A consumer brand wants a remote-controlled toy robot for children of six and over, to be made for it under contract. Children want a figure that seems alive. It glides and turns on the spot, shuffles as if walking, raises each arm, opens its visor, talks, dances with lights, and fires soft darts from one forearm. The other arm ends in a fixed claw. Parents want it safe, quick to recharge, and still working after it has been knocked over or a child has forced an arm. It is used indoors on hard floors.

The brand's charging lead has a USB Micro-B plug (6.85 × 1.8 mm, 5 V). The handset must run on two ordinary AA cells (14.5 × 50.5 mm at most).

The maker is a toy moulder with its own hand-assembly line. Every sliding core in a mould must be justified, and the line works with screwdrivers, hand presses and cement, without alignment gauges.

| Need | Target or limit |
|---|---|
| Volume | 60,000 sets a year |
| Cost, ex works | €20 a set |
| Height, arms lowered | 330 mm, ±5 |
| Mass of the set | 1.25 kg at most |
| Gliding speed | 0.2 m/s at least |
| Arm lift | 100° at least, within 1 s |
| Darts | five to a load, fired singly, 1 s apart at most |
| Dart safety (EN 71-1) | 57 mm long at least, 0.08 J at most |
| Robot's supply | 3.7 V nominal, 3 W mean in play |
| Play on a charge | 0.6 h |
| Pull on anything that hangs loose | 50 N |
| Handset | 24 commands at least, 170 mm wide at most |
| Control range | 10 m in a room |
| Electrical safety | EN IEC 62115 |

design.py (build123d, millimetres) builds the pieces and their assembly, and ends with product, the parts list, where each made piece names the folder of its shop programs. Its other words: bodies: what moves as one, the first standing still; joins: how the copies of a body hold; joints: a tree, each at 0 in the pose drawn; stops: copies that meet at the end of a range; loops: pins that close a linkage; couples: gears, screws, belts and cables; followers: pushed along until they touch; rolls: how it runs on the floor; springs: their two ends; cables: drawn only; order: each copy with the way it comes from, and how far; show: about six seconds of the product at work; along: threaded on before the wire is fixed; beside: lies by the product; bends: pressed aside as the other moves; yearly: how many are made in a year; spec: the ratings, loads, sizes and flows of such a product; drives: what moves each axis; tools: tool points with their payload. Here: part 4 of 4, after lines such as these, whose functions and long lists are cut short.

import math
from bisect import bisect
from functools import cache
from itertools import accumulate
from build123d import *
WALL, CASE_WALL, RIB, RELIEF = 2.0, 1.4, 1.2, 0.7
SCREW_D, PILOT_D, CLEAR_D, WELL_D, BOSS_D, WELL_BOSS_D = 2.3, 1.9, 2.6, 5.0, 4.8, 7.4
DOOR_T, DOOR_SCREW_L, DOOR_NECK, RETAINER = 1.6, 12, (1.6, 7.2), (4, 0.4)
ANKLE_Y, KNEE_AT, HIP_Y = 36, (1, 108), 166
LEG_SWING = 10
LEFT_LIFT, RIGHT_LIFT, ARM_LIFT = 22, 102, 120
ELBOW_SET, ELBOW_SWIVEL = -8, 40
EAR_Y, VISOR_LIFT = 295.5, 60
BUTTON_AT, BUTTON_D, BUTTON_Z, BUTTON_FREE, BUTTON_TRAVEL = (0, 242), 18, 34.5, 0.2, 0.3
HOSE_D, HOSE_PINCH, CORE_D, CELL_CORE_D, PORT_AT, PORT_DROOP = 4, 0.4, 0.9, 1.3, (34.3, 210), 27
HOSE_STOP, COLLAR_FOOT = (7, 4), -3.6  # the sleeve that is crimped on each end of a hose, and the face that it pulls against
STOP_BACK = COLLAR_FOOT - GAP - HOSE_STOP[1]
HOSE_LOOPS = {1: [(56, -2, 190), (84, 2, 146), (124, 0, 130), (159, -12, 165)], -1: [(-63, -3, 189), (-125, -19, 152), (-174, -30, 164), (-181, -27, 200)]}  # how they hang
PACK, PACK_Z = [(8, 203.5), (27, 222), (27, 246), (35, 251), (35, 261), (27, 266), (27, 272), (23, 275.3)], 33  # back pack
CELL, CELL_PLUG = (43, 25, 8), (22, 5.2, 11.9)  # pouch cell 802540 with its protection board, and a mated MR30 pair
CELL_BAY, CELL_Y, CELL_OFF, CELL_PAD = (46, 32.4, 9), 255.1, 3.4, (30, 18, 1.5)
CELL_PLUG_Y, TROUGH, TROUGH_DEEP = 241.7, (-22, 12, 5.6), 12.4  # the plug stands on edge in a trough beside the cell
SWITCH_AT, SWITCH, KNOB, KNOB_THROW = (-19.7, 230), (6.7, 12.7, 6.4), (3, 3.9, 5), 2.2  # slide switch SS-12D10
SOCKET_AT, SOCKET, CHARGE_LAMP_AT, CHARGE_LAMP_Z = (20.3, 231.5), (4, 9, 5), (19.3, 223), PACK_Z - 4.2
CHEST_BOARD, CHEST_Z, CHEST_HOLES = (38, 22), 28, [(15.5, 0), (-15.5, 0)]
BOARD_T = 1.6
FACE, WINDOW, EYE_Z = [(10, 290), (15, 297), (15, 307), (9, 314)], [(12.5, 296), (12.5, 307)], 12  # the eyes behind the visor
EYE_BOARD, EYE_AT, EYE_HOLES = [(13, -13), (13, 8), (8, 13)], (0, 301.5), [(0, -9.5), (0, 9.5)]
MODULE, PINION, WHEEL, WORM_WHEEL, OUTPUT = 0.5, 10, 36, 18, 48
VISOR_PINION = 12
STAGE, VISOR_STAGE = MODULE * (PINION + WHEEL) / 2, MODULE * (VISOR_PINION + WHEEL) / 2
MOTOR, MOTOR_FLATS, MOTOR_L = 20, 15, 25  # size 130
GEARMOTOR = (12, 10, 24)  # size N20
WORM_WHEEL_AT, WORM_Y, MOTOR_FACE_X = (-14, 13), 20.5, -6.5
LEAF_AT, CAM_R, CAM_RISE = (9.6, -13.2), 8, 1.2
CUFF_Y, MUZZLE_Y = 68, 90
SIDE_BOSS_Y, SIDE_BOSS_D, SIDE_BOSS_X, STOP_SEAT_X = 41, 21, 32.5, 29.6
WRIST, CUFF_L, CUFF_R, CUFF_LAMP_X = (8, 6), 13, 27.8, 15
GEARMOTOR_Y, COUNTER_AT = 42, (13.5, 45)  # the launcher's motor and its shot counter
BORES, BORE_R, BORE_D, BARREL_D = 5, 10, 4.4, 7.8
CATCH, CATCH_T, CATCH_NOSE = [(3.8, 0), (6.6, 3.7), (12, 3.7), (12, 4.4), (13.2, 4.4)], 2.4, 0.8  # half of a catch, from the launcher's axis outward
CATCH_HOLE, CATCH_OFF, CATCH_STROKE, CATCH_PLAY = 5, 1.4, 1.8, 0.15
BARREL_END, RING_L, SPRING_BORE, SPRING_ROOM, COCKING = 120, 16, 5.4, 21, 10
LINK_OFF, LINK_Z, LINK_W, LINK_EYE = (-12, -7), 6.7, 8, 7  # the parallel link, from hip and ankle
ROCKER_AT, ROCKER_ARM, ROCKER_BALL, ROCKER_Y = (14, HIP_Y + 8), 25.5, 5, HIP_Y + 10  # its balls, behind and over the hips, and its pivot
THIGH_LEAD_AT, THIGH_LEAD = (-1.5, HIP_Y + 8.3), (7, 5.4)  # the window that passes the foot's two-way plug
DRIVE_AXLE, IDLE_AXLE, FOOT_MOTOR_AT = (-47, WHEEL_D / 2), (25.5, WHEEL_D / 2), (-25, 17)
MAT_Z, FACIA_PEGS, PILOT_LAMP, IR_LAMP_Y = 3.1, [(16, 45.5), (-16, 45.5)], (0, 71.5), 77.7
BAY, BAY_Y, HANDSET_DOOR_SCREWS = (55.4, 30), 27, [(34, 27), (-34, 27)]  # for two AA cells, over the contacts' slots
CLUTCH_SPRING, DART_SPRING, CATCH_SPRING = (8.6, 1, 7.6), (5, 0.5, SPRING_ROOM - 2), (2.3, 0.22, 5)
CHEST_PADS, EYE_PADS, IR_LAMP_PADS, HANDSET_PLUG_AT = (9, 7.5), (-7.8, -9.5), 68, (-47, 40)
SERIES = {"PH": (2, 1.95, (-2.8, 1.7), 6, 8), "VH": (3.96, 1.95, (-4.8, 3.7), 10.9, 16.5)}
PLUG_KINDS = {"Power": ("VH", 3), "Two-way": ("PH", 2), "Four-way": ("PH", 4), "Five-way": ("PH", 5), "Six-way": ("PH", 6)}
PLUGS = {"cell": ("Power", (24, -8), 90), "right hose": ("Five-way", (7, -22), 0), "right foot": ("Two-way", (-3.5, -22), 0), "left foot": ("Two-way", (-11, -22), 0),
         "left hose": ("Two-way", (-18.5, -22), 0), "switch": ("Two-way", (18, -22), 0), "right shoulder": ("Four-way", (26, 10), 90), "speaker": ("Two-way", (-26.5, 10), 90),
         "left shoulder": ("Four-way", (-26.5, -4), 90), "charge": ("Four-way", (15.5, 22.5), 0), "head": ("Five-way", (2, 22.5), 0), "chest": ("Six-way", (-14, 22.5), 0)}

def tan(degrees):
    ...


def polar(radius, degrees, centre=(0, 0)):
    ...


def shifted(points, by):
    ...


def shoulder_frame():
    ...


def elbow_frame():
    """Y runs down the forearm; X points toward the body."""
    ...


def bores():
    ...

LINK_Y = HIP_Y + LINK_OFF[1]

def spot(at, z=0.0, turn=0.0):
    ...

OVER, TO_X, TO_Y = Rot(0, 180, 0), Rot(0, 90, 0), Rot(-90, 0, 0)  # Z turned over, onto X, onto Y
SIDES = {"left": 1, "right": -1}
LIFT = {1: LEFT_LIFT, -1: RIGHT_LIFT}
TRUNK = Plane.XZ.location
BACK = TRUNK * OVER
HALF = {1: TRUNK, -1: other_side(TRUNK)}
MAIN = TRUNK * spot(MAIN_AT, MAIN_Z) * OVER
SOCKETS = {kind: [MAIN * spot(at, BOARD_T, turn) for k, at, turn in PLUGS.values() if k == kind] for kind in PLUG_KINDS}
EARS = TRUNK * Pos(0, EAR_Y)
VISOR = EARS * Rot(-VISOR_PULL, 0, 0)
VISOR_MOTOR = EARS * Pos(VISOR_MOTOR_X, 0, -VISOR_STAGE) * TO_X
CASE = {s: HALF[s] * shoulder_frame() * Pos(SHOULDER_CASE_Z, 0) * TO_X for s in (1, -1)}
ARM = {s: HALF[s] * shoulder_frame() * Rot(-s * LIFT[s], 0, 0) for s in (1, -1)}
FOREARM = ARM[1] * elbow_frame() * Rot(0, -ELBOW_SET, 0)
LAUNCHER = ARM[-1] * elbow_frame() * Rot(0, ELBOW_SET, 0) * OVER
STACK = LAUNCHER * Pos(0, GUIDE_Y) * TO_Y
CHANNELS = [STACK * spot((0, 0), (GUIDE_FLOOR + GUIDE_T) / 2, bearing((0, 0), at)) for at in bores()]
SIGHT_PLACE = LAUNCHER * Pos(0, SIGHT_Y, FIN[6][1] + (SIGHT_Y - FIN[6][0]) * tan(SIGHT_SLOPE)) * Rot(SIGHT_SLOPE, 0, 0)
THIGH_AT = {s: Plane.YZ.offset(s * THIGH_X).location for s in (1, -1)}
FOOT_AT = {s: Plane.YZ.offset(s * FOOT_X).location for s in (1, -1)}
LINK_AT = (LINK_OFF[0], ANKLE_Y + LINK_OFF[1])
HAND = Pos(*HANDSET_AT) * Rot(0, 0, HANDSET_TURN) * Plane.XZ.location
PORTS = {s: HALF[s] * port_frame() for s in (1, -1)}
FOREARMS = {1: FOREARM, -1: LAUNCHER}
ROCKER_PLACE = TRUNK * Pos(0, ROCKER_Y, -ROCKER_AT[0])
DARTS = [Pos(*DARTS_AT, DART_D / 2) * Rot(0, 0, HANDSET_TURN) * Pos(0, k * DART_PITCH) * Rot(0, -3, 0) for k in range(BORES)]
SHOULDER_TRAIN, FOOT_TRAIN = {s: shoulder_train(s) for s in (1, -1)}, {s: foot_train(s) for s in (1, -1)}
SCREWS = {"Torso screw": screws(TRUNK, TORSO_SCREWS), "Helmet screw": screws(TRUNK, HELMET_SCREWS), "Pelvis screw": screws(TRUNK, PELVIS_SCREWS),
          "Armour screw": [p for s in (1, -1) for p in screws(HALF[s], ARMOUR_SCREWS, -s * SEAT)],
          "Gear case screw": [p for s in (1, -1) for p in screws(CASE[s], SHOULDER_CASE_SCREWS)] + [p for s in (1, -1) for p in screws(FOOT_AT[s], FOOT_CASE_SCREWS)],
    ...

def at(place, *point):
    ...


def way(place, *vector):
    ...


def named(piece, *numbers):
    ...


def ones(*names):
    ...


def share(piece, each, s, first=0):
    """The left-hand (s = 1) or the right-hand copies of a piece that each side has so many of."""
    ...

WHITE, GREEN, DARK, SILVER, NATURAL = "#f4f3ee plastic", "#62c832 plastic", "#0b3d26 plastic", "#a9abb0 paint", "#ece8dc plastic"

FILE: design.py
MADE = {("ABS", WHITE): ["Torso front", "Torso back", "Battery door", "Helmet front", "Helmet back", "Left armour front", "Left armour back", "Right armour front", "Right armour back",
                         "Left forearm front", "Left forearm back", "Launcher top", "Launcher bottom", "Muzzle face", "Pelvis front", "Pelvis back",
                         *[f"{side} {part} {half}" for side in ("Left", "Right") for part in ("thigh", "shin", "foot") for half in ("outer", "inner")],
                         "Handset front", "Handset back", "Handset door"],
        ("ABS", GREEN): ["Chest panel", "Claw front", "Claw back", "Thumb", "Left thigh cover", "Right thigh cover", "Knee ring", "Ankle ring"],
        ("ABS", SILVER): ["Upper arm pegged", "Upper arm socketed", "Hose collar"],
        ("ABS", "#55565a plastic"): ["Facia"],
        ("ABS", NATURAL): ["Shoulder case", "Shoulder case lid", "Foot case", "Foot case lid", "Motor strap", "Clamp bar", "Spring block", "Catch guide", "Drive wheel", "Roller"],
        ("ABS", DARK): ["Ear"],  # a clear grade, tinted; unlike PC it bears the axle's knurl
        ("PC", DARK): ["Visor", "Chest button", "Cuff", "Face lens"],
        ("PC", "#12803c plastic"): ["Muzzle ring", "Barrels", "Sight lens"],
        ("acetal (POM)", NATURAL): ["Shoulder hub", "Clutch cap", "Clutch gear", "Cluster gear", "Worm wheel", "Axle gear", "Motor pinion", "Visor pinion", "Rocker", "Leg link", "Catch", "Pusher", "Launcher cam"],
        ("PP", GREEN): ["Dart"], ("TPE", GREEN): ["Suction cup"], ("TPE", "black rubber"): ["Tyre"], ("silicone", "#2fe070 rubber"): ["Key mat"],
        ("bolt steel 23MnB4", "zinc steel"): ["Hip pin"], ("cold-heading steel C10C", "zinc steel"): ["Upper link pin", "Lower link pin"],
        ("spring steel", "steel"): ["Clutch spring", "Dart spring", "Catch spring"],
        ("FR4", "#1c6b3a plastic"): ["Main board", "Chest board", "Eye board", "Handset board"]}
MOTOR_130 = "brushed motor size 130 with knurled shaft and 100 nF, 3.7 V, 8100 rpm and 1.3 mN m at 0.6 A, 4.4 mN m stalled"
N20_100, N20_298 = (f"gear motor N20, 3.7 V, {gearing} at 0.15 A" for gearing in ("100:1 gearbox, 90 rpm and 0.03 N m", "298:1 gearbox, 30 rpm and 0.1 N m"))
TACT_SWITCH, LEAF_SWITCH, CONTACT = "tactile switch 6 x 6 x 5, 12 V 50 mA", "leaf switch 16 V 0.5 A", "nickel-plated AA battery contact"
BOUGHT = {"Motor": (MOTOR_130, "steel", 16), "Motor shaft": (MOTOR_130, "steel", 0.7), "Visor motor": (N20_100, "brass", 9), "Visor motor shaft": (N20_100, "steel", 0.8),
          "Launcher motor": (N20_298, "brass", 9), "Launcher motor shaft": (N20_298, "steel", 0.8), "Cell plug": ("MR30 3-way plug and socket, 15 A", "yellow plastic", 2.8),
          "Worm": ("worm module 0.5, one start, 7 x 9.4, bore 1.98", "brass", 1.9), "Leaf switch": (LEAF_SWITCH, "black plastic", 0.1), "Switch leaf": (LEAF_SWITCH, "phosphor bronze", 0.05),
          "Cell": ("lithium-polymer cell 802540, 3.7 V 600 mAh 10 C, 6 A, with protection board and 10 k thermistor", "#c4c6ca plastic", 17), "Speaker": ("speaker 29 mm 8 ohm 1 W", "steel", 9),
          "Cell pad": ("self-adhesive foam pad 30 x 18 x 1.5", "black foam", 0.1), "Power switch": ("slide switch SS-12D10, 3 A", "black plastic", 1.3), "Charging socket": ("USB Micro-B socket 5 V 1 A, wired", "steel", 0.6),
          "Wake switch": (TACT_SWITCH, "black plastic", 0.2), "Wake plunger": (TACT_SWITCH, "black plastic", 0.05),
          **{f"{kind} plug": (f"JST {series} {ways}-way socket and plug, {7 if series == 'VH' else 2} A", "white plastic", (0.6 if series == "VH" else 0.15) * ways) for kind, (series, ways) in PLUG_KINDS.items()},
          "Bridge contact": (f"{CONTACT}, spring and pip", "nickel", 1.3), "Minus contact": (f"{CONTACT}, spring", "nickel", 0.8), "Plus contact": (f"{CONTACT}, pip", "nickel", 0.5),
          "Door screw": ("captive pan-head tapping screw 2.3 x 12, necked", "zinc steel", 0.4), "Retaining washer": ("nylon retaining washer 4 x 1.8 x 0.4 for a captive screw", "white plastic", 0.01),
          "Hose stop": ("aluminium crimp stop sleeve 7 x 4 for 4 mm cable", "aluminium", 0.3), "Axle": ("steel toy axle 2 x 44, knurled", "steel", 1.1), "Visor axle": ("steel toy axle 2 x 60, knurled", "steel", 1.5),
          "Foot gear pin": ("steel toy axle 2 x 12, knurled", "steel", 0.3), "Rocker pin": ("steel toy axle 3 x 30, knurled", "steel", 1.7), "Ankle pin": ("steel toy axle 4 x 40, knurled", "steel", 3.9)}
STANDARD = {"Shoulder gear pin": "ISO2338 2x16", "Elbow ring": "ORING 22x2",
            "Lamp": "LED 3", "Infrared lamp": "LED 5", "AA cell": "CELL AA", "Launcher screw": "TAPPING 2.3x12", **dict.fromkeys(SCREWS, "TAPPING 2.3x8")}

pieces = {name: {"folder": name.lower().replace(" ", "_"), "material": material, "finish": finish} for (material, finish), names in MADE.items() for name in names}
pieces |= {name: {"bought": sold_as, "finish": finish, "grams": round(grams, 2)} for name, (sold_as, finish, grams) in BOUGHT.items()}
pieces |= {name: {"bought": size} for name, size in STANDARD.items()}
pieces["Cell pad"]["material"] = "foam"
pieces["Retaining washer"]["material"] = "PA6"
pieces["Door screw"]["threads"] = [{"male": True, "d": SCREW_D, "pitch": -1, "from": [0, 0, -DOOR_NECK[1]], "to": [0, 0, -DOOR_SCREW_L]}]
for name in ("Switch leaf", "Bridge contact", "Minus contact", "Retaining washer"):
    pieces[name]["flexible"] = True


def hinge(name, on, place, axis=(0, 0, 1), moves=None, **more):
    return {"name": name, "type": "hinge", "on": on, "moves": moves or name, "at": at(place), "axis": way(place, *axis), **more}


def slide(name, on, place, axis, travel):
    return {"name": name, "type": "slide", "on": on, "moves": name, "at": at(place), "axis": way(place, *axis), "range": [0, travel]}


def gears(follows, drive, ratio, follower, driver):
    return {"follows": follows, "drive": drive, "ratio": round(ratio, 6), "between": [follower, driver]}


def put(names, place=Location(), toward=(0, 0, 1), travel=30):
    return {"put": [names] if isinstance(names, str) else names, "from": way(place, *toward), "travel": travel}


def group(name, first, *steps):
    return {"group": name, "steps": [{"put": [first] if isinstance(first, str) else first}, *steps]}


PLUS_X, MINUS_X, PLUS_Y, MINUS_Y, PLUS_Z, MINUS_Z = (1, 0, 0), (-1, 0, 0), (0, 1, 0), (0, -1, 0), (0, 0, 1), (0, 0, -1)
SHOTS, STROKE = range(1, BORES + 1), [STACK * spot(bore_at) for bore_at in bores()]
PLUG_COPIES = [f"{kind} plug-{k + 1}" for kind, places in SOCKETS.items() for k in range(len(places))]
BATTERY_PLUG = f"Two-way plug-{len(SOCKETS['Two-way']) + 1}"
ROCKER_SWING = math.degrees(math.asin(ROCKER_AT[0] * tan(LEG_SWING) / ROCKER_ARM))

bodies = {"trunk": ones("Torso front"),
          "visor": [*ones("Visor", "Visor axle"), *named("Ear", 1, 2), "Axle gear-3"], "visor motor": ones("Visor motor shaft", "Visor pinion"),
          "wake button": ["Chest button-1"], "wake plunger": ["Wake plunger-1"], "rocker": ["Rocker-1"],
          "left forearm": [*ones("Left forearm front", "Left forearm back", "Cuff", "Claw front", "Claw back", "Thumb", "Lamp"), "Hose stop-3", *named("Forearm screw", 1, 2, 3, 4), *named("Claw screw", 1, 2)],
          "right forearm": [*ones("Launcher top", "Launcher bottom", "Sight lens", "Spring block", "Catch guide", "Barrels", "Muzzle ring", "Muzzle face", "Muzzle screw", "Launcher motor"), "Lamp-2", "Leaf switch-3", "Switch leaf-3", "Hose stop-4",
                            *named("Forearm screw", 5, 6, 7, 8), *named("Launcher screw", 1, 2, 3), *named("Dart spring", *SHOTS), *named("Catch spring", *SHOTS)],
          "launcher cam": ones("Launcher cam", "Launcher motor shaft"), **{f"{piece.lower()} {k}": [f"{piece}-{k}"] for piece in ("Pusher", "Catch") for k in SHOTS}}
joints = [hinge("visor", "trunk", EARS, MINUS_X, range=[0, VISOR_LIFT]), hinge("visor motor", "trunk", VISOR_MOTOR, MINUS_Z),
          slide("wake button", "trunk", TRUNK * spot(BUTTON_AT, BUTTON_Z), MINUS_Z, BUTTON_FREE + BUTTON_TRAVEL), slide("wake plunger", "trunk", TRUNK * spot(BUTTON_AT, CHEST_Z + 3), MINUS_Z, BUTTON_TRAVEL),
          hinge("rocker", "trunk", ROCKER_PLACE, range=[-ROCKER_SWING, ROCKER_SWING])]
couples = [gears("visor motor", "visor", -WHEEL / VISOR_PINION, "Visor pinion-1", "Axle gear-3"),
           gears("rocker", "left hip", -ROCKER_SWING / LEG_SWING, "Rocker-1", "Left thigh inner-1"), gears("right hip", "rocker", LEG_SWING / ROCKER_SWING, "Right thigh inner-1", "Rocker-1")]
drives = [{"joint": "visor", "by": ones("Visor motor", "Visor motor shaft"), "rated": 0.08, "peak": 0.17, "speed": 180},  # run at a third of this; a hand can turn it back, and a stall harms no tooth
          {"joint": "launcher cam", "by": ones("Launcher motor", "Launcher motor shaft"), "rated": 0.1, "peak": 0.2, "speed": 180}]
stops = [{"joint": "wake button", "at": 0, "between": ones("Chest button", "Torso front")}, {"joint": "wake button", "at": BUTTON_FREE + BUTTON_TRAVEL, "between": ones("Chest button", "Wake plunger")},
         {"joint": "visor", "at": 0, "between": ones("Visor", "Helmet front")}, {"joint": "visor", "at": VISOR_LIFT, "between": ones("Visor", "Helmet back")}]
followers = [{"joint": "wake plunger", "between": ones("Wake plunger", "Chest button"), "toward": -1}]
# A pressed pin, axle or shaft is knurled, and bites about 0.2 into its seat; it is drawn plain, with GRIP
joins = [["Chest panel-1", "Torso front-1", "glue"], ["Cell pad-1", "Battery door-1", "glue"], ["Wake switch-1", "Chest board-1", "solder"], *[[plug, "Main board-1", "solder"] for plug in PLUG_COPIES],
         [BATTERY_PLUG, "Handset board-1", "solder"], ["Lamp-3", "Torso back-1", "glue"], ["Face lens-1", "Helmet front-1", "glue"],
         *[[part, "Visor axle-1", "press"] for part in ("Ear-1", "Ear-2", "Axle gear-3")], ["Visor pinion-1", "Visor motor shaft-1", "press"],
         ["Lamp-1", "Left forearm front-1", "glue"], ["Lamp-2", "Sight lens-1", "glue"], ["Sight lens-1", "Launcher top-1", "glue"], ["Leaf switch-3", "Launcher bottom-1", "glue"],
         ["Rocker pin-1", "Pelvis back-1", "press"], *[[f"Suction cup-{k}", f"Dart-{k}", "overmould"] for k in SHOTS]]
loops, wheels, order = [], [], []
bends = [["Switch leaf-3", "Launcher cam-1"]]

for side, s in SIDES.items():
    n, Side, foot, thigh, case = 1 + (s < 0), side.title(), FOOT_AT[s], THIGH_AT[s], CASE[s]
    outward, inward = (0, 0, s), (0, 0, -s)

    arm = f"{side} shoulder"
    train, lift_axis = SHOULDER_TRAIN[s], (0, 0, -s)
    bodies |= {f"{side} upper arm": [f"{piece}-{n}" for piece in ("Upper arm pegged", "Upper arm socketed", "Elbow ring", "Shoulder hub", "Clutch gear", "Clutch spring", "Clutch cap", "Clutch screw")],
               f"{arm} gear": [f"Cluster gear-{n}"], f"{arm} worm wheel": [f"Worm wheel-{n}"], f"{arm} motor": [f"Motor shaft-{n}", f"Worm-{n}"]}
    joints += [hinge(arm, "trunk", HALF[s] * shoulder_frame() * TO_X, lift_axis, f"{side} upper arm", range=[-LIFT[s], ARM_LIFT - LIFT[s]]),
               hinge(f"{arm} gear", "trunk", train["cluster"], lift_axis), hinge(f"{arm} worm wheel", "trunk", train["worm wheel"], lift_axis), hinge(f"{arm} motor", "trunk", train["motor"], (0, 0, -s)),
               hinge(f"{side} elbow", f"{side} upper arm", ARM[s] * elbow_frame() * Pos(0, 3), (0, -s, 0), f"{side} forearm", range=[-ELBOW_SWIVEL - ELBOW_SET, ELBOW_SWIVEL - ELBOW_SET],
                     holds_by=[f"Elbow ring-{n}", {1: "Left forearm front-1", -1: "Launcher top-1"}[s]])]
    couples += [gears(f"{arm} gear", arm, -OUTPUT / PINION, f"Cluster gear-{n}", f"Clutch gear-{n}"), gears(f"{arm} worm wheel", f"{arm} gear", -WHEEL / PINION, f"Worm wheel-{n}", f"Cluster gear-{n}"),
                gears(f"{arm} motor", f"{arm} worm wheel", -WORM_WHEEL, f"Worm-{n}", f"Worm wheel-{n}")]
    drives.append({"joint": arm, "by": [f"Motor-{n}", f"Motor shaft-{n}"], "rated": 0.15, "peak": 0.25, "speed": 155})  # 311:1 at 37%; the clutch sets the peak
    stops += [{"joint": arm, "at": end - LIFT[s], "between": [f"Upper arm {half}-{n}", f"{Side} armour back-1"]} for end, half in zip((0, ARM_LIFT), ("socketed", "pegged")[::s])]
    stops += [{"joint": f"{side} elbow", "at": end - ELBOW_SET, "between": [f"Upper arm {half}-{n}", shell]} for end, half, shell
              in zip((-ELBOW_SWIVEL, ELBOW_SWIVEL), ("socketed", "pegged")[::s], ones("Left forearm back", "Left forearm front") if s > 0 else ones("Launcher bottom", "Launcher top"))]
    bends.append([f"Switch leaf-{n}", f"Shoulder hub-{n}"])
    joins += [[f"Worm-{n}", f"Motor shaft-{n}", "press"], [f"Upper arm pegged-{n}", f"Upper arm socketed-{n}", "glue"], [f"Leaf switch-{n}", f"Shoulder case lid-{n}", "glue"]]
    order += [group(f"{arm} motor", [f"Motor-{n}", f"Motor shaft-{n}"], put(f"Worm-{n}", train["motor"], travel=12)),
              group(f"{arm} clutch", f"Shoulder hub-{n}", *[put(f"{piece}-{n}", case, MINUS_Z, 15) for piece in ("Clutch gear", "Clutch spring", "Clutch cap", "Clutch screw")]),
              group(f"{arm} lid", f"Shoulder case lid-{n}", put([f"Leaf switch-{n}", f"Switch leaf-{n}"], case, MINUS_Z, 15)),
              group(f"{arm} drive", f"Shoulder case-{n}", put(share("Shoulder gear pin", 2, s), case), put(f"@{arm} motor", case),
                    put(f"Worm wheel-{n}", case), put(f"Cluster gear-{n}", case), put(f"@{arm} clutch", case), put(f"@{arm} lid", case), put(share("Gear case screw", 2, s), case, MINUS_Z)),
              group(f"{side} upper arm", f"Upper arm socketed-{n}", put(f"Upper arm pegged-{n}", ARM[s]), {"put": [f"Elbow ring-{n}"], "in_place": "opened"})]  # the ring is stretched over the flange

    # Foot
    train, first, second = FOOT_TRAIN[s], f"Cluster gear-{2 * n + 1}", f"Cluster gear-{2 * n + 2}"
    drive_wheels, tyres, rollers = share("Drive wheel", 2, s), share("Tyre", 2, s), share("Roller", 2, s)
    bodies |= {f"{side} foot": [*ones(f"{Side} foot outer", f"{Side} foot inner"), f"Foot case-{n}", f"Foot case lid-{n}", f"Motor-{n + 2}", f"Ankle pin-{n}", f"Lower link pin-{n}",
                                *share("Foot gear pin", 2, s), *share("Gear case screw", 2, s, 4), *share("Foot screw", 2, s)],
               f"{side} wheels": [f"Axle-{n}", f"Axle gear-{n}", *drive_wheels, *tyres], f"{side} rollers": [f"Axle-{n + 2}", *rollers],
               f"{side} second gear": [second], f"{side} first gear": [first], f"{side} foot motor": [f"Motor shaft-{n + 2}", f"Motor pinion-{n}"],
               f"{side} leg": [*ones(*[f"{Side} {piece}" for piece in ("thigh outer", "thigh inner", "thigh cover", "shin outer", "shin inner")]), f"Knee ring-{n}", f"Ankle ring-{n}", f"Hip pin-{n}",
                               f"Cover screw-{n}", *share("Thigh screw", 2, s), *share("Shin screw", 3, s)],
               f"{side} link": [f"Leg link-{n}", f"Upper link pin-{n}"]}
    swing, link_z = [-LEG_SWING, LEG_SWING], -s * (LINK_Z + LINK_EYE / 2)
    # The hips have no drive: the load of the feet, which roll in turn, swings them, and the rocker keeps them opposed
    joints += [hinge(f"{side} hip", "trunk", thigh * spot((0, HIP_Y), -s * 20), MINUS_Z, f"{side} leg", range=swing, holds_by="load"),
               hinge(f"{side} ankle", f"{side} leg", foot * spot((0, ANKLE_Y)), MINUS_Z, f"{side} foot", range=swing),
               hinge(f"{side} link", "trunk", thigh * spot((LINK_OFF[0], LINK_Y), -s * 22), MINUS_Z, range=swing),
               *[hinge(f"{side} {name}", f"{side} foot", place) for name, place in (("wheels", train["axle"]), ("rollers", foot * spot(IDLE_AXLE)), ("second gear", train["second"]),
                                                                                    ("first gear", train["first"]), ("foot motor", train["pinion"]))]]
    loops.append({"between": [f"{side} link", f"{side} foot"], "at": at(foot, *LINK_AT, link_z), "axis": way(foot)})
    stops += [{"joint": f"{side} hip", "at": end, "between": [f"{Side} thigh inner-1", f"Upper link pin-{n}"]} for end in swing]
    couples += [gears(f"{side} second gear", f"{side} wheels", -WHEEL / PINION, second, f"Axle gear-{n}"), gears(f"{side} first gear", f"{side} second gear", -WHEEL / PINION, first, second),
                gears(f"{side} foot motor", f"{side} first gear", -WHEEL / PINION, f"Motor pinion-{n}", first)]
    drives.append({"joint": f"{side} wheels", "by": [f"Motor-{n + 2}", f"Motor shaft-{n + 2}"], "rated": 0.04, "peak": 0.06, "speed": 1040})  # 46.7:1 at 73%, 0.24 m/s; the driver's 0.74 A sets the peak
    wheels += [[f"{side} wheels", *tyres], [f"{side} rollers", *rollers]]
    joins += [[a, b, "press"] for a, b in ((f"Motor pinion-{n}", f"Motor shaft-{n + 2}"), (f"Axle gear-{n}", f"Axle-{n}"), *zip(tyres, drive_wheels),
                                           *[(wheel_copy, f"Axle-{n}") for wheel_copy in drive_wheels], *[(roller, f"Axle-{n + 2}") for roller in rollers],
                                           *[(pin, f"Foot case-{n}") for pin in (f"Foot gear pin-{2 * n}", f"Ankle pin-{n}", f"Lower link pin-{n}")],
                                           *[(pin, f"Foot case lid-{n}") for pin in (f"Foot gear pin-{2 * n - 1}", f"Ankle pin-{n}", f"Lower link pin-{n}")],
                                           (f"Hip pin-{n}", f"{Side} thigh inner-1"), (f"Upper link pin-{n}", f"Leg link-{n}"))]
    joins += [[f"{ring}-{n}", f"{Side} shin outer-1", "glue"] for ring in ("Knee ring", "Ankle ring")]
    order += [*[group(f"{side} wheel {k + 1}", drive_wheels[k], put(tyres[k], foot, (0, 0, 2 * k - 1), 18)) for k in (0, 1)],
              group(f"{side} drive axle", f"Axle-{n}", put(f"Axle gear-{n}", foot)),
              group(f"{side} foot", f"Foot case-{n}", put([f"Motor-{n + 2}", f"Motor shaft-{n + 2}"], foot, MINUS_Z), put(f"Motor pinion-{n}", foot), put(share("Foot gear pin", 2, s), foot),
                    put(first, foot), put(second, foot), put([f"@{side} drive axle"], foot), put(f"Axle-{n + 2}", foot), put(f"Foot case lid-{n}", foot), put(share("Gear case screw", 2, s, 4), foot, MINUS_Z),
                    put(f"@{side} wheel 1", foot), put(f"@{side} wheel 2", foot, MINUS_Z), put(rollers[0], foot), put(rollers[1], foot, MINUS_Z),
                    put(f"Ankle pin-{n}", foot), put(f"Leg link-{n}", foot, inward), put(f"Lower link pin-{n}", foot, inward)),
              group(f"{side} leg", f"@{side} foot", put(f"{Side} shin outer-1", foot, outward, 45), put(f"{Side} shin inner-1", foot, inward, 45), put(share("Shin screw", 3, s), foot, inward, 40),
                    put(f"{Side} foot outer-1", foot, outward, 45), put(f"{Side} foot inner-1", foot, inward, 45), put(share("Foot screw", 2, s), foot, inward, 40),
                    put(f"{Side} thigh inner-1", foot, inward, 40), put([f"Hip pin-{n}", f"Upper link pin-{n}"], foot, inward, 45),  # the thigh is still open, and the link's eye is backed up from there
                    put(f"{Side} thigh outer-1", foot, outward, 40), put(share("Thigh screw", 2, s), foot, outward),
                    put(f"{Side} thigh cover-1", foot, outward), put(f"Cover screw-{n}", foot, outward), put([f"Knee ring-{n}", f"Ankle ring-{n}"], foot, outward, 10))]

joints.append(hinge("launcher cam", "right forearm", STACK))
springs = []
for k, bore_place, channel in zip(SHOTS, STROKE, CHANNELS):
    joints += [slide(f"pusher {k}", "right forearm", bore_place, MINUS_Z, COCKING), slide(f"catch {k}", "right forearm", channel * Pos(BORE_R, 0), PLUS_X, CATCH_STROKE)]
    stops += [{"joint": f"pusher {k}", "at": end, "between": [f"Pusher-{k}", other]} for end, other in ((0, "Catch guide-1"), (COCKING, "Spring block-1"))]
    stops += [{"joint": f"catch {k}", "at": end, "between": [f"Catch-{k}", "Catch guide-1"]} for end in (0, CATCH_STROKE)]
    followers.append({"joint": f"catch {k}", "between": [f"Catch-{k}", "Launcher cam-1"], "toward": -1})
    springs += [{"copy": f"Dart spring-{k}", "from": ["right forearm", at(bore_place, 0, 0, -SPRING_ROOM)], "to": [f"pusher {k}", at(bore_place, 0, 0, DART_SPRING[2] - SPRING_ROOM)]},
                {"copy": f"Catch spring-{k}", "from": ["right forearm", at(channel, CATCH[-1][0] + CATCH_SPRING[2], 0, 0)], "to": [f"catch {k}", at(channel, CATCH[-1][0], 0, 0)]}]

order += [
    group("claw", "Claw back-1", put("Thumb-1", FOREARM), put("Claw front-1", FOREARM), put(named("Claw screw", 1, 2), FOREARM, MINUS_Z), put("Cuff-1", FOREARM, MINUS_Y)),
    group("left arm", "Left forearm back-1", put("@left upper arm", FOREARM, travel=40), put("@claw", FOREARM, travel=60), {"put": ["Lamp-1"], "path": [way(FOREARM, 0, -5, 0), way(FOREARM, 0, 0, 30)]},
          put("Hose stop-3", FOREARM), put("Left forearm front-1", FOREARM, travel=40), put(named("Forearm screw", 1, 2, 3, 4), FOREARM, MINUS_Z)),
    group("cam drive", ones("Launcher motor", "Launcher motor shaft"), put("Launcher cam-1", STACK, travel=12)),
    *[group(f"catch {k}", f"Catch-{k}", put(f"Catch spring-{k}", channel, PLUS_X, 5)) for k, channel in zip(SHOTS, CHANNELS)],
    group("catch plate", "Catch guide-1", put([f"@catch {k}" for k in SHOTS], STACK), put("Barrels-1", STACK)),  # built with no dart spring under it
    group("magazine", "Spring block-1", put(named("Dart spring", *SHOTS), STACK), put(named("Pusher", *SHOTS), STACK), put("@catch plate", STACK),
          put(named("Launcher screw", 1, 2, 3), STACK, travel=55), put("@cam drive", STACK, MINUS_Z, 35)),
    group("sight", "Sight lens-1", put("Lamp-2", SIGHT_PLACE, MINUS_Z, 8)),
    group("right arm", "Launcher bottom-1", put(["Leaf switch-3", "Switch leaf-3"], LAUNCHER), put("@magazine", LAUNCHER, travel=55), put("@right upper arm", LAUNCHER, travel=40), put("Hose stop-4", LAUNCHER),
          put("Launcher top-1", LAUNCHER, travel=40), put(named("Forearm screw", 5, 6, 7, 8), LAUNCHER, MINUS_Z), put("@sight", SIGHT_PLACE, travel=12), put("Muzzle ring-1", STACK, travel=35), put("Muzzle face-1", STACK), put("Muzzle screw-1", STACK)),
    group("face", "Helmet front-1", put("Eye board-1", BACK), put(named("Board screw", 7, 8), BACK), put("Face lens-1", TRUNK)),
    group("visor drive", ones("Visor motor", "Visor motor shaft"), put("Visor pinion-1", VISOR_MOTOR, travel=8)),
    group("visor axle", "Visor axle-1", put("Axle gear-3", VISOR_MOTOR)),
    group("head", "Helmet back-1", put("@visor drive", TRUNK), put("Motor strap-1", TRUNK), put(named("Strap screw", 1, 2), TRUNK), put("@visor axle", TRUNK), put("@face", TRUNK),
          put(named("Helmet screw", 1, 2, 3), BACK), put("Visor-1", VISOR, travel=50), put("Ear-1", EARS, PLUS_X, 10), put("Ear-2", EARS, MINUS_X, 10)),
    group("main board", "Main board-1", put(PLUG_COPIES, BACK, travel=10)),
    group("chest board", "Chest board-1", put(ones("Wake switch", "Wake plunger"), TRUNK, travel=8)),
    group("chest", "Torso front-1", put("Chest panel-1", TRUNK), put("Chest button-1", BACK, travel=50), put("@chest board", BACK, travel=40), put(named("Board screw", 5, 6), BACK, travel=40),
          put("@main board", BACK), put(named("Board screw", 1, 2, 3, 4), BACK)),
    group("back", "Torso back-1", put([*ones("Speaker", "Power switch", "Charging socket"), "Lamp-3"], TRUNK, travel=40), put("Clamp bar-1", TRUNK), put(named("Clamp screw", 1, 2), TRUNK)),
    group("door", "Battery door-1", put("Cell pad-1", TRUNK, travel=5), put(named("Door screw", 1, 2), BACK, travel=15), put(named("Retaining washer", 1, 2), TRUNK, travel=15)),
    group("handset door", "Handset door-1", put(named("Door screw", 3, 4), HAND, MINUS_Z, 15), put(named("Retaining washer", 3, 4), HAND, travel=15)),
    group("handset board", "Handset board-1", put(BATTERY_PLUG, HAND, MINUS_Z, 10)),
    group("handset back", "Handset back-1", put(ones("Bridge contact", "Minus contact", "Plus contact"), HAND, MINUS_Z, 20)),
    group("handset", "Handset front-1", *[put(piece, HAND, MINUS_Z, 15) for piece in ("Facia-1", "Key mat-1", "@handset board", "Infrared lamp-1")], put("@handset back", HAND, MINUS_Z),
          *[put(names, HAND, MINUS_Z, 20) for names in (named("Handset screw", 1, 2, 3, 4), named("AA cell", 1, 2), "@handset door")]),
    *[group(f"dart {k}", f"Dart-{k}", put(f"Suction cup-{k}", place, PLUS_X, 10)) for k, place in zip(SHOTS, DARTS)],
    *[group(f"{side} arm and drive", f"@{side} arm", put(f"@{side} shoulder drive", CASE[s], MINUS_Z, 15)) for side, s in SIDES.items()],
    {"put": ["Pelvis back-1"]}, put("Rocker pin-1", TRUNK), put("Rocker-1", TRUNK), put("@left leg", TRUNK, travel=50), put("@right leg", TRUNK, travel=50), put("Pelvis front-1", TRUNK, travel=60),
    put(named("Pelvis screw", 1, 2, 3, 4), BACK), put("@chest", TRUNK, travel=45), put("@head", BACK, travel=70), put(ones("Left armour front", "Right armour front"), TRUNK, travel=45),
    # Arms and hoses are laid in, and every lead is plugged into the main board, while the torso is open
    *[put(f"@{side} arm and drive", BACK, travel=50) for side in SIDES], put(named("Hose collar", 1, 2), BACK), put(named("Hose stop", 1, 2), BACK),
    put("@back", BACK, travel=45), put(named("Torso screw", 1, 2, 3, 4, 5, 6), BACK), put(ones("Left armour back", "Right armour back"), BACK, travel=45), put(named("Armour screw", 1, 2, 3, 4), BACK, travel=40),
    put("Cell plug-1", BACK), put("Cell-1", BACK), put("@door", BACK),
    put("@handset", travel=40), put([f"@dart {k}" for k in SHOTS], travel=20)]


def run(d, finish, *stations):
    """A cable through stations (body, frame, x, y, z); at each it heads from the one before to the one after, unless the station ends in a heading."""
    points = [Vector(at(frame, *rest[:3])) for _, frame, *rest in stations]
    legs = [(b - a).normalized() for a, b in zip(points, points[1:])]
    ahead = [way(s[1], *s[5]) if len(s) > 5 else way(Location(), *(a + b).normalized()) for s, a, b in zip(stations, [legs[0], *legs], [*legs, legs[-1]])]
    return {"d": d, "finish": finish, "through": [[s[0], at(Pos(p)), heading] for s, p, heading in zip(stations, points, ahead)]}


def on(body_name, frame, *points):
    return [(body_name, frame, *point) for point in points]


def lead(count, *stations, d=CORE_D):
    """So many cores, laid side by side round one run."""
    middle, aside = run(d, None, *stations)["through"], Vector(way(stations[0][1], 3, 2, 1))
    cores = [{"d": d, "finish": f"{colour} plastic", "through": []} for colour in CORE_COLOURS[:count]]
    for body_name, point, heading in middle:
        frame = Plane(point, x_dir=(aside := (aside - Vector(heading) * aside.dot(Vector(heading))).normalized()), z_dir=heading).location
        for k, core in enumerate(cores):
            core["through"].append([body_name, at(frame, *polar(d / 2 / math.sin(math.pi / count), 360 * k / count)), heading])
    return cores


def from_plug(name, pins, *stations, d=CORE_D):
    """A lead whose cores start at these pins of a plug."""
    kind, place, turn = PLUGS[name]
    series, ways = PLUG_KINDS[kind]
    pitch, *_, top = SERIES[series]
    cores = lead(len(pins), ("trunk", MAIN, *place, BOARD_T + top, PLUS_Z), *stations, d=d)
    for core, pin in zip(cores, pins):
        core["through"][0][1] = at(MAIN, *polar(pitch * (pin - (ways + 1) / 2), turn, place), BOARD_T + top)
    return cores


CORE_COLOURS = ["red", "black", "#e8c520", "#2f5fd0", "white"]


# The electrics. Each lead is a bundle of 26 AWG cores (3.5 A), the cell's of 22 AWG (7 A), from a keyed plug of the main board; each motor has 100 nF across it.
# VBAT, 3.7 V, 6 A: from the cell, by the plug in its bay and plug "cell", through the power transistor Q1 to three DRV8833 twin bridges with dead time, and to the amplifier.
# The power switch (plug "switch") works the gates of Q1 and Q2, and so cuts all drives. With every motor stalled and the speaker at full swing, the rail carries 4.6 A.
# 3.3 V, 250 mA: from the cell, through Q2 and the regulator, to controller, speech memory, receiver and lamps.
# 5 V, 300 mA: from the USB socket to the charger, which lights the charging lamp (both on plug "charge"), and stops under 4 and over 44 degrees C of the cell's thermistor.
# Foot motors, held to 0.74 A by their shunts, 1.3 W if stalled: U5 and U6, plugs "left foot" and "right foot", through waist, hip, knee and ankle.
# Shoulder motors, held to 0.91 A: U5 and U7, and their limit switches: controller inputs; plugs "left shoulder" and "right shoulder".
# Visor motor, 0.4 A stalled: U7, and the eyes; plug "head", through the neck.
# Launcher motor, 0.4 A stalled: U6, with shot counter and sight lamp; plug "right hose". Cuff lamp: plug "left hose".
# A hose is a sheathed cable; the stop at each end is crimped through the sheath onto its cores. The motors' capacitors and the cell's protection are not drawn
# Wake switch, chest lamps and infrared receiver: plug "chest", the only one of six ways, since it carries the 3.3 V. Speaker: the bridged amplifier U8, plug "speaker". The handset's stop key ends every motion.
# Handset, 3 V, 100 mA: from two AA cells, by a plug, to its board and the infrared lamp.
# The leads of the torso's back and of the handset's are looped, so that they are plugged in with the shell laid beside.
PLUG_Z = TROUGH_DEEP - CELL_PLUG[2] / 2 - PACK_Z
cables = [*from_plug("cell", (3, 1, 2), *on("trunk", TRUNK, (-21, 237, -12), (-18, CELL_PLUG_Y, -20, MINUS_Z), (-CELL_PLUG[0] / 2, CELL_PLUG_Y, PLUG_Z, PLUS_X)), d=CELL_CORE_D),
          *lead(3, *on("trunk", TRUNK, (CELL_PLUG[0] / 2, CELL_PLUG_Y, PLUG_Z - 1, PLUS_X), (19, CELL_Y + CELL_OFF - CELL[1] / 2, PLUG_Z - 1, (0.5, 0.85, 0))), d=CELL_CORE_D),
          *from_plug("switch", (1, 2), *on("trunk", TRUNK, (-14, 224, -6), (-6, 236, -8), (4, 235, -10), (1, 225, -12), (-14, 223, -14), (SWITCH_AT[0], SWITCH_AT[1] - 4, WALL + SWITCH[2] - PACK_Z, MINUS_Z))),
          *[core for pins, y, end in (((1, 2), 0, (SOCKET_AT[0], SOCKET_AT[1] - 3.4, WALL + SOCKET[2] - PACK_Z)), ((3, 4), -3, (*CHARGE_LAMP_AT, 5 - CHARGE_LAMP_Z)))
            for core in from_plug("charge", pins, *on("trunk", TRUNK, (-12, 260 + y, -7), (4, 256 + y, -12), (12, 243 + y, -12), (18, 229 + y, -12), (*end, MINUS_Z)))],
          *from_plug("speaker", (2, 1), *on("trunk", TRUNK, (20, 250, -5), (-1, 246, -13), (-5, 228, -15.5), (-8, 217, -19), (-8, 216, -26.7, MINUS_Z))),
          *from_plug("chest", (6, 4, 2, 3, 5), *on("trunk", TRUNK, (13, 267.3, -0.6, PLUS_Y), (13, 271.1, 3.4, PLUS_Z), (12, 269, 15), (10, 257, 20), (*shifted([CHEST_PADS], BUTTON_AT)[0], CHEST_Z - BOARD_T, PLUS_Z))),
          *from_plug("head", (1, 3, 2), *on("trunk", TRUNK, (-1, 269, -1), (-1, 279, 1), (-2.5, 288, 3), (*shifted([EYE_PADS], EYE_AT)[0], EYE_Z - BOARD_T, PLUS_Z))),
          *from_plug("head", (4, 5), *on("trunk", TRUNK, (-3.5, 269, -2.5), (-3.5, 279, -2), (-3.8, 287, -2), (-9, 291.5, -2.5), (-13.5, 292, GEARMOTOR[1] / 2 - VISOR_STAGE, MINUS_Z))),
          *lead(2, *on("left forearm", FOREARM, (HOSE_STOP[1] - STOP_SEAT_X, SIDE_BOSS_Y, 0, PLUS_X), (-12, 44, 0), (9, 51, 0), (CUFF_LAMP_X, CUFF_Y - WALL - 5.1, 0, PLUS_Y))),
          *[core for points in ([(18, 36, 0), (14, 24.5, 0), (GEARMOTOR[0] / 2, 21, 0, MINUS_X)], [(20.5, 43, -3.5), (COUNTER_AT[0] + 2.5, COUNTER_AT[1], -6.5, MINUS_X)], [(18, 44, 7), (9, 55, 19), (0, 65, 27.4)])
            for core in lead(2, *on("right forearm", LAUNCHER, (STOP_SEAT_X - HOSE_STOP[1], SIDE_BOSS_Y, 0, MINUS_X), (24, SIDE_BOSS_Y, 0, MINUS_X), *points))],
          *[run(CORE_D, finish, *on("trunk", HAND, (-BAY[0] / 2, BAY_Y + k * BAY[1] / 4, 0.3, MINUS_X), (-39, 23 + 6 * k, -2), (-46, 18 + k, -8), (-58, 24 + k, -10 + k), (-58, 44, -12 + k),
                                    (HANDSET_PLUG_AT[0] - 3 - k, HANDSET_PLUG_AT[1] + 5, -13), (HANDSET_PLUG_AT[0] - k, HANDSET_PLUG_AT[1], MAT_Z - BOARD_T - SERIES["PH"][4], PLUS_Z)))
            for k, finish in ((1, "black plastic"), (-1, "red plastic"))],
          *lead(2, *on("trunk", HAND, (0, IR_LAMP_Y - 4, 0, MINUS_Y), (0, IR_LAMP_PADS, MAT_Z - BOARD_T)), d=0.6)]

for side, s in SIDES.items():
    port, forearm, leg, foot = PORTS[s], FOREARMS[s], f"{side} leg", f"{side} foot"
    into_case = lambda off: [*on("trunk", TRUNK, (s * 30, 254 + off, -4 if s > 0 else -2), (s * 40, 260 + off, -s * 9)), *on("trunk", CASE[s], (12, off - 7, -11, PLUS_Z), (12, off - 7, -6.5, PLUS_Z))]
    cables += [*from_plug(f"{side} shoulder", (1, 2), *into_case(1), *on("trunk", CASE[s], (12, -1, -1), (13, 8, -2), (15.5, WORM_Y - MOTOR_FLATS / 2, -2))),
               *from_plug(f"{side} shoulder", (3, 4), *into_case(-1), *on("trunk", CASE[s], (11.3, -10.5, 2), (*LEAF_AT, 8.7))),
               *from_plug(f"{side} foot", (1, 2), *on("trunk", TRUNK, (4 + s * 3, 213, -3), (s * 5, 200, -2), (s * 9, 183, 0), (s * 20, THIGH_LEAD_AT[1], -THIGH_LEAD_AT[0], (s, 0, 0))),
                          *on(leg, THIGH_AT[s], (*THIGH_LEAD_AT, -s * 14, (0, 0, s)), (6, 166, s * 2), (7, 150, s * 3), (-8, 121, s * 3)), *on(leg, FOOT_AT[s], (-12, 95, 0), (-21, 58, -5), (-25, 42, -13)),
                          *on(foot, FOOT_AT[s], (-34, 28, -22), (FOOT_MOTOR_AT[0] - MOTOR_FLATS / 2, 19, -29, PLUS_X))),
               *from_plug(f"{side} hose", (1, 2) if s > 0 else (2, 4, 5, 3, 1), *on("trunk", TRUNK, (s * 12, 223, -5), (s * 16, 217.5, -4)), *on("trunk", port, (-11, 0, 0, PLUS_X), (STOP_BACK, 0, 0, PLUS_X))),
               run(HOSE_D, "black rubber", *on("trunk", port, (STOP_BACK, 0, 0, PLUS_X), (4, 0, 0, PLUS_X)), *on("trunk", Location(), *HOSE_LOOPS[s][:2]), *on(f"{side} forearm", Location(), *HOSE_LOOPS[s][2:]),
                   *on(f"{side} forearm", forearm, (-s * 32, SIDE_BOSS_Y, 0, (s, 0, 0)), (s * (HOSE_STOP[1] - STOP_SEAT_X), SIDE_BOSS_Y, 0, (s, 0, 0))))]

product = {
    "name": "Remote-controlled toy robot", "yearly": 60000, "pieces": pieces, "bodies": bodies, "joins": joins, "joints": joints, "stops": stops, "loops": loops, "couples": couples, "followers": followers,
    "bends": bends, "springs": springs, "drives": drives, "cables": cables, "order": order,
    "rolls": {"along": [0, -1, 0], "wheels": wheels},
    "tools": [{"on": "Barrels-1", "at": at(LAUNCHER, 0, BARREL_END, 0), "payload_kg": 0.006}, {"on": "Claw front-1", "at": at(FOREARM, 0, 110, 0), "payload_kg": 0.006}],
    "beside": [*ones("Handset front", "Handset back"), *named("Dart", 1, 2, 3, 4, 5), *named("Suction cup", 1, 2, 3, 4, 5)],
    "show": [{"light": True, "move": {"visor": VISOR_LIFT, "right shoulder": -60}, "seconds": 1}, {"move": {"roll": 40, "left hip": 9, "left shoulder": 40}, "seconds": 1},
             {"move": {"roll": 80, "left hip": -9, "left shoulder": -15, "right shoulder": -20}, "seconds": 1}, {"move": {"roll": 120, "left hip": 0, "left shoulder": 90, "visor": 0}, "seconds": 1.2},
             {"move": {"right shoulder": 0, "left shoulder": 0}, "seconds": 0.8}, {"move": {"launcher cam": 360}, "seconds": 2, "steady": True}],
    "spec": {"size": [None, None, 330], "grams": 1090, "volts": 3.7, "watts": 3, "run_hours": 0.6}}
